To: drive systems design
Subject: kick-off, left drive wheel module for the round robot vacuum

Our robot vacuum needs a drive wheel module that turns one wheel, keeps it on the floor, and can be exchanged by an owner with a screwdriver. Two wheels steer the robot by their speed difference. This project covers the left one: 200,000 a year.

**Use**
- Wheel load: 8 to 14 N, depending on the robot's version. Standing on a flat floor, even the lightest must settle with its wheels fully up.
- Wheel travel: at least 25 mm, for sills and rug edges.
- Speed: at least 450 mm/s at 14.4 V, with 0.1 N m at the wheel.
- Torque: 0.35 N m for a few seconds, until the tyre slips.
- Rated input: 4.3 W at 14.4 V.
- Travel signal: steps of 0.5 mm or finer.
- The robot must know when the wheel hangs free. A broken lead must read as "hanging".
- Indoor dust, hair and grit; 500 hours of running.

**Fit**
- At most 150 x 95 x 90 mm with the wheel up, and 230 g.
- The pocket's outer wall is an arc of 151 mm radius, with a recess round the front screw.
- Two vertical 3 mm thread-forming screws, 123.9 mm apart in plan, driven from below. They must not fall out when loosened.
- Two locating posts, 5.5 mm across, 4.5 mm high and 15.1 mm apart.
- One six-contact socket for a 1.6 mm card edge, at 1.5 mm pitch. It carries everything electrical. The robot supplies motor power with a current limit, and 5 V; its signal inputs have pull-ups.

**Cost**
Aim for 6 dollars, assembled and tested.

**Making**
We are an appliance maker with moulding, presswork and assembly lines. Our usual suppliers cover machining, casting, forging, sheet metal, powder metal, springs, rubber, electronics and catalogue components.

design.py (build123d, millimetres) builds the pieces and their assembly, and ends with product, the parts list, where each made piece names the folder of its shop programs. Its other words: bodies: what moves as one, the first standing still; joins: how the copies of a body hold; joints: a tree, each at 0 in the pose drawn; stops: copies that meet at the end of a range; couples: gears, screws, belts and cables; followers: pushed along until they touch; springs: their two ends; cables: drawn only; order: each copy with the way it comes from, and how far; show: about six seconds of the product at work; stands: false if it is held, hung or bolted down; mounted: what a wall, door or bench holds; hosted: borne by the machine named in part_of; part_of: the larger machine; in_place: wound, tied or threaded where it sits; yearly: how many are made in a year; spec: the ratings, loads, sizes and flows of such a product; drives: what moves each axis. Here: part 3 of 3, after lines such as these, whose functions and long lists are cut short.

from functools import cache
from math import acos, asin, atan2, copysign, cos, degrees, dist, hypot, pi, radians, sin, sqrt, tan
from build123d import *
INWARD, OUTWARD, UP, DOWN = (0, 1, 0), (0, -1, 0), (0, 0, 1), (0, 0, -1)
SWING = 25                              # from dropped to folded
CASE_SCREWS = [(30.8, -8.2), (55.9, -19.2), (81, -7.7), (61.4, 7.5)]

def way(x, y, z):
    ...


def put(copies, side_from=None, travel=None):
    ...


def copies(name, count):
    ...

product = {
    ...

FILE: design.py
    # The card, with its two leads, is soldered to the motor board first, and the gears are greased before their cover goes on.
    # The spring's front hook goes into the horn's eye in the open. The switch's lead is plugged in and clipped while the housing is off, and
    # its service loop sinks into the well as the housing comes down. Meanwhile the nest holds the arm folded by 15 degrees, so that the switch's
    # free lever comes down behind the striker, and not on it. Last, with the arm dropped, the spring's rear hook is drawn 31 mm, with 9 N,
    # over the anchor's toe, which lies open from below behind the gear case. The spring is drawn at its fitted length throughout
    "order": [
        {"group": "motor", "steps": [put(["Motor-1", "Motor shaft-1"]), put(["Pinion-1"], OUTWARD, 8), put(["Motor board-1"], INWARD, 10), put(["Magnet-1"], INWARD, 6)]},
        {"group": "axle", "steps": [put(["Axle-1"]), put(["Output gear-1"], OUTWARD, 18)]},
        {"group": "gear cover", "steps": [put(["Gear cover-1"]), put(["Tail bush-1"], INWARD, 20)]},
        {"group": "wheel", "steps": [put(["Hub-1"]), put(["Hub ring-1"], INWARD, 13), put(["Tyre-1"], OUTWARD, 20)]},
        {"group": "arm", "steps": [
            put(["Arm body-1"]), put(["Main bush-1"], OUTWARD, 24), put(copies("Gear pin", 3), OUTWARD, 15),
            put(["@motor"], INWARD, 40), put(copies("Motor screw", 2), OUTWARD, 18),
            put(["First gear-1"], OUTWARD, 18), put(["Second gear-1"], OUTWARD, 15), put(["@axle"], OUTWARD, 40), put(["Third gear-1"], OUTWARD, 18),
            put(["@gear cover"], OUTWARD, 20), put(copies("Gearbox screw", len(CASE_SCREWS)), OUTWARD, 18),
            put(["Dust ring-1"], INWARD, 42), put(["Thrust washer-1"], INWARD, 35), put(["@wheel"], INWARD, 40)]},
        {"group": "card", "steps": [put(["Edge card-1"]), {"put": ["Strain relief-1"], "in_place": "poured"}]},
        put(["Housing cover-1"]), put(["Mounting screw-1"], DOWN, 20),
        {"put": ["@arm"], "path": [[6.5 * v for v in way(*UP)], [70 * v for v in way(1, 0, 0)]]},
        put(["Pivot pin-1"], INWARD, 64), put(["@card"], UP, 15), put(["Spring-1"], UP, 15),
        {"group": "switch", "steps": [put(["Switch board-1"]), put(["Switch socket-1"], (-1, 0, 0), 5), put(["Drop switch-1", "Switch lever-1"], (-1, 0, 0), 6)]},
        {"group": "housing", "steps": [put(["Housing-1"]), put(["@switch"], DOWN, 45), put(["Switch screw-1"], DOWN, 38), put(["Mounting screw-2"], DOWN, 26),
                                       {"put": ["Switch plug-1"], "path": [[3.5 * v for v in way(*INWARD)], [36 * v for v in way(*DOWN)]]}]},
        put(["@housing"], UP, 50), put(copies("Cover screw", 2), UP, 40), put(["Cover screw-3"], DOWN, 40),
    ],
    "show": [{"move": {"wheel": 180}, "seconds": 1}, {"move": {"arm": SWING, "wheel": 450}, "seconds": 1.5, "steady": True},
             {"move": {"arm": 12, "wheel": 630}, "seconds": 1, "steady": True}, {"move": {"arm": SWING, "wheel": 810}, "seconds": 1, "steady": True},
             {"move": {"wheel": 630}, "seconds": 1}, {"move": {"arm": 0}, "seconds": 1}],
    "spec": {"grams": 204, "volts": 14.4, "watts": 4.3, "loads": [{"joint": "wheel", "newton_metres": 0.35}, {"joint": "arm", "newtons": 14}]},
}
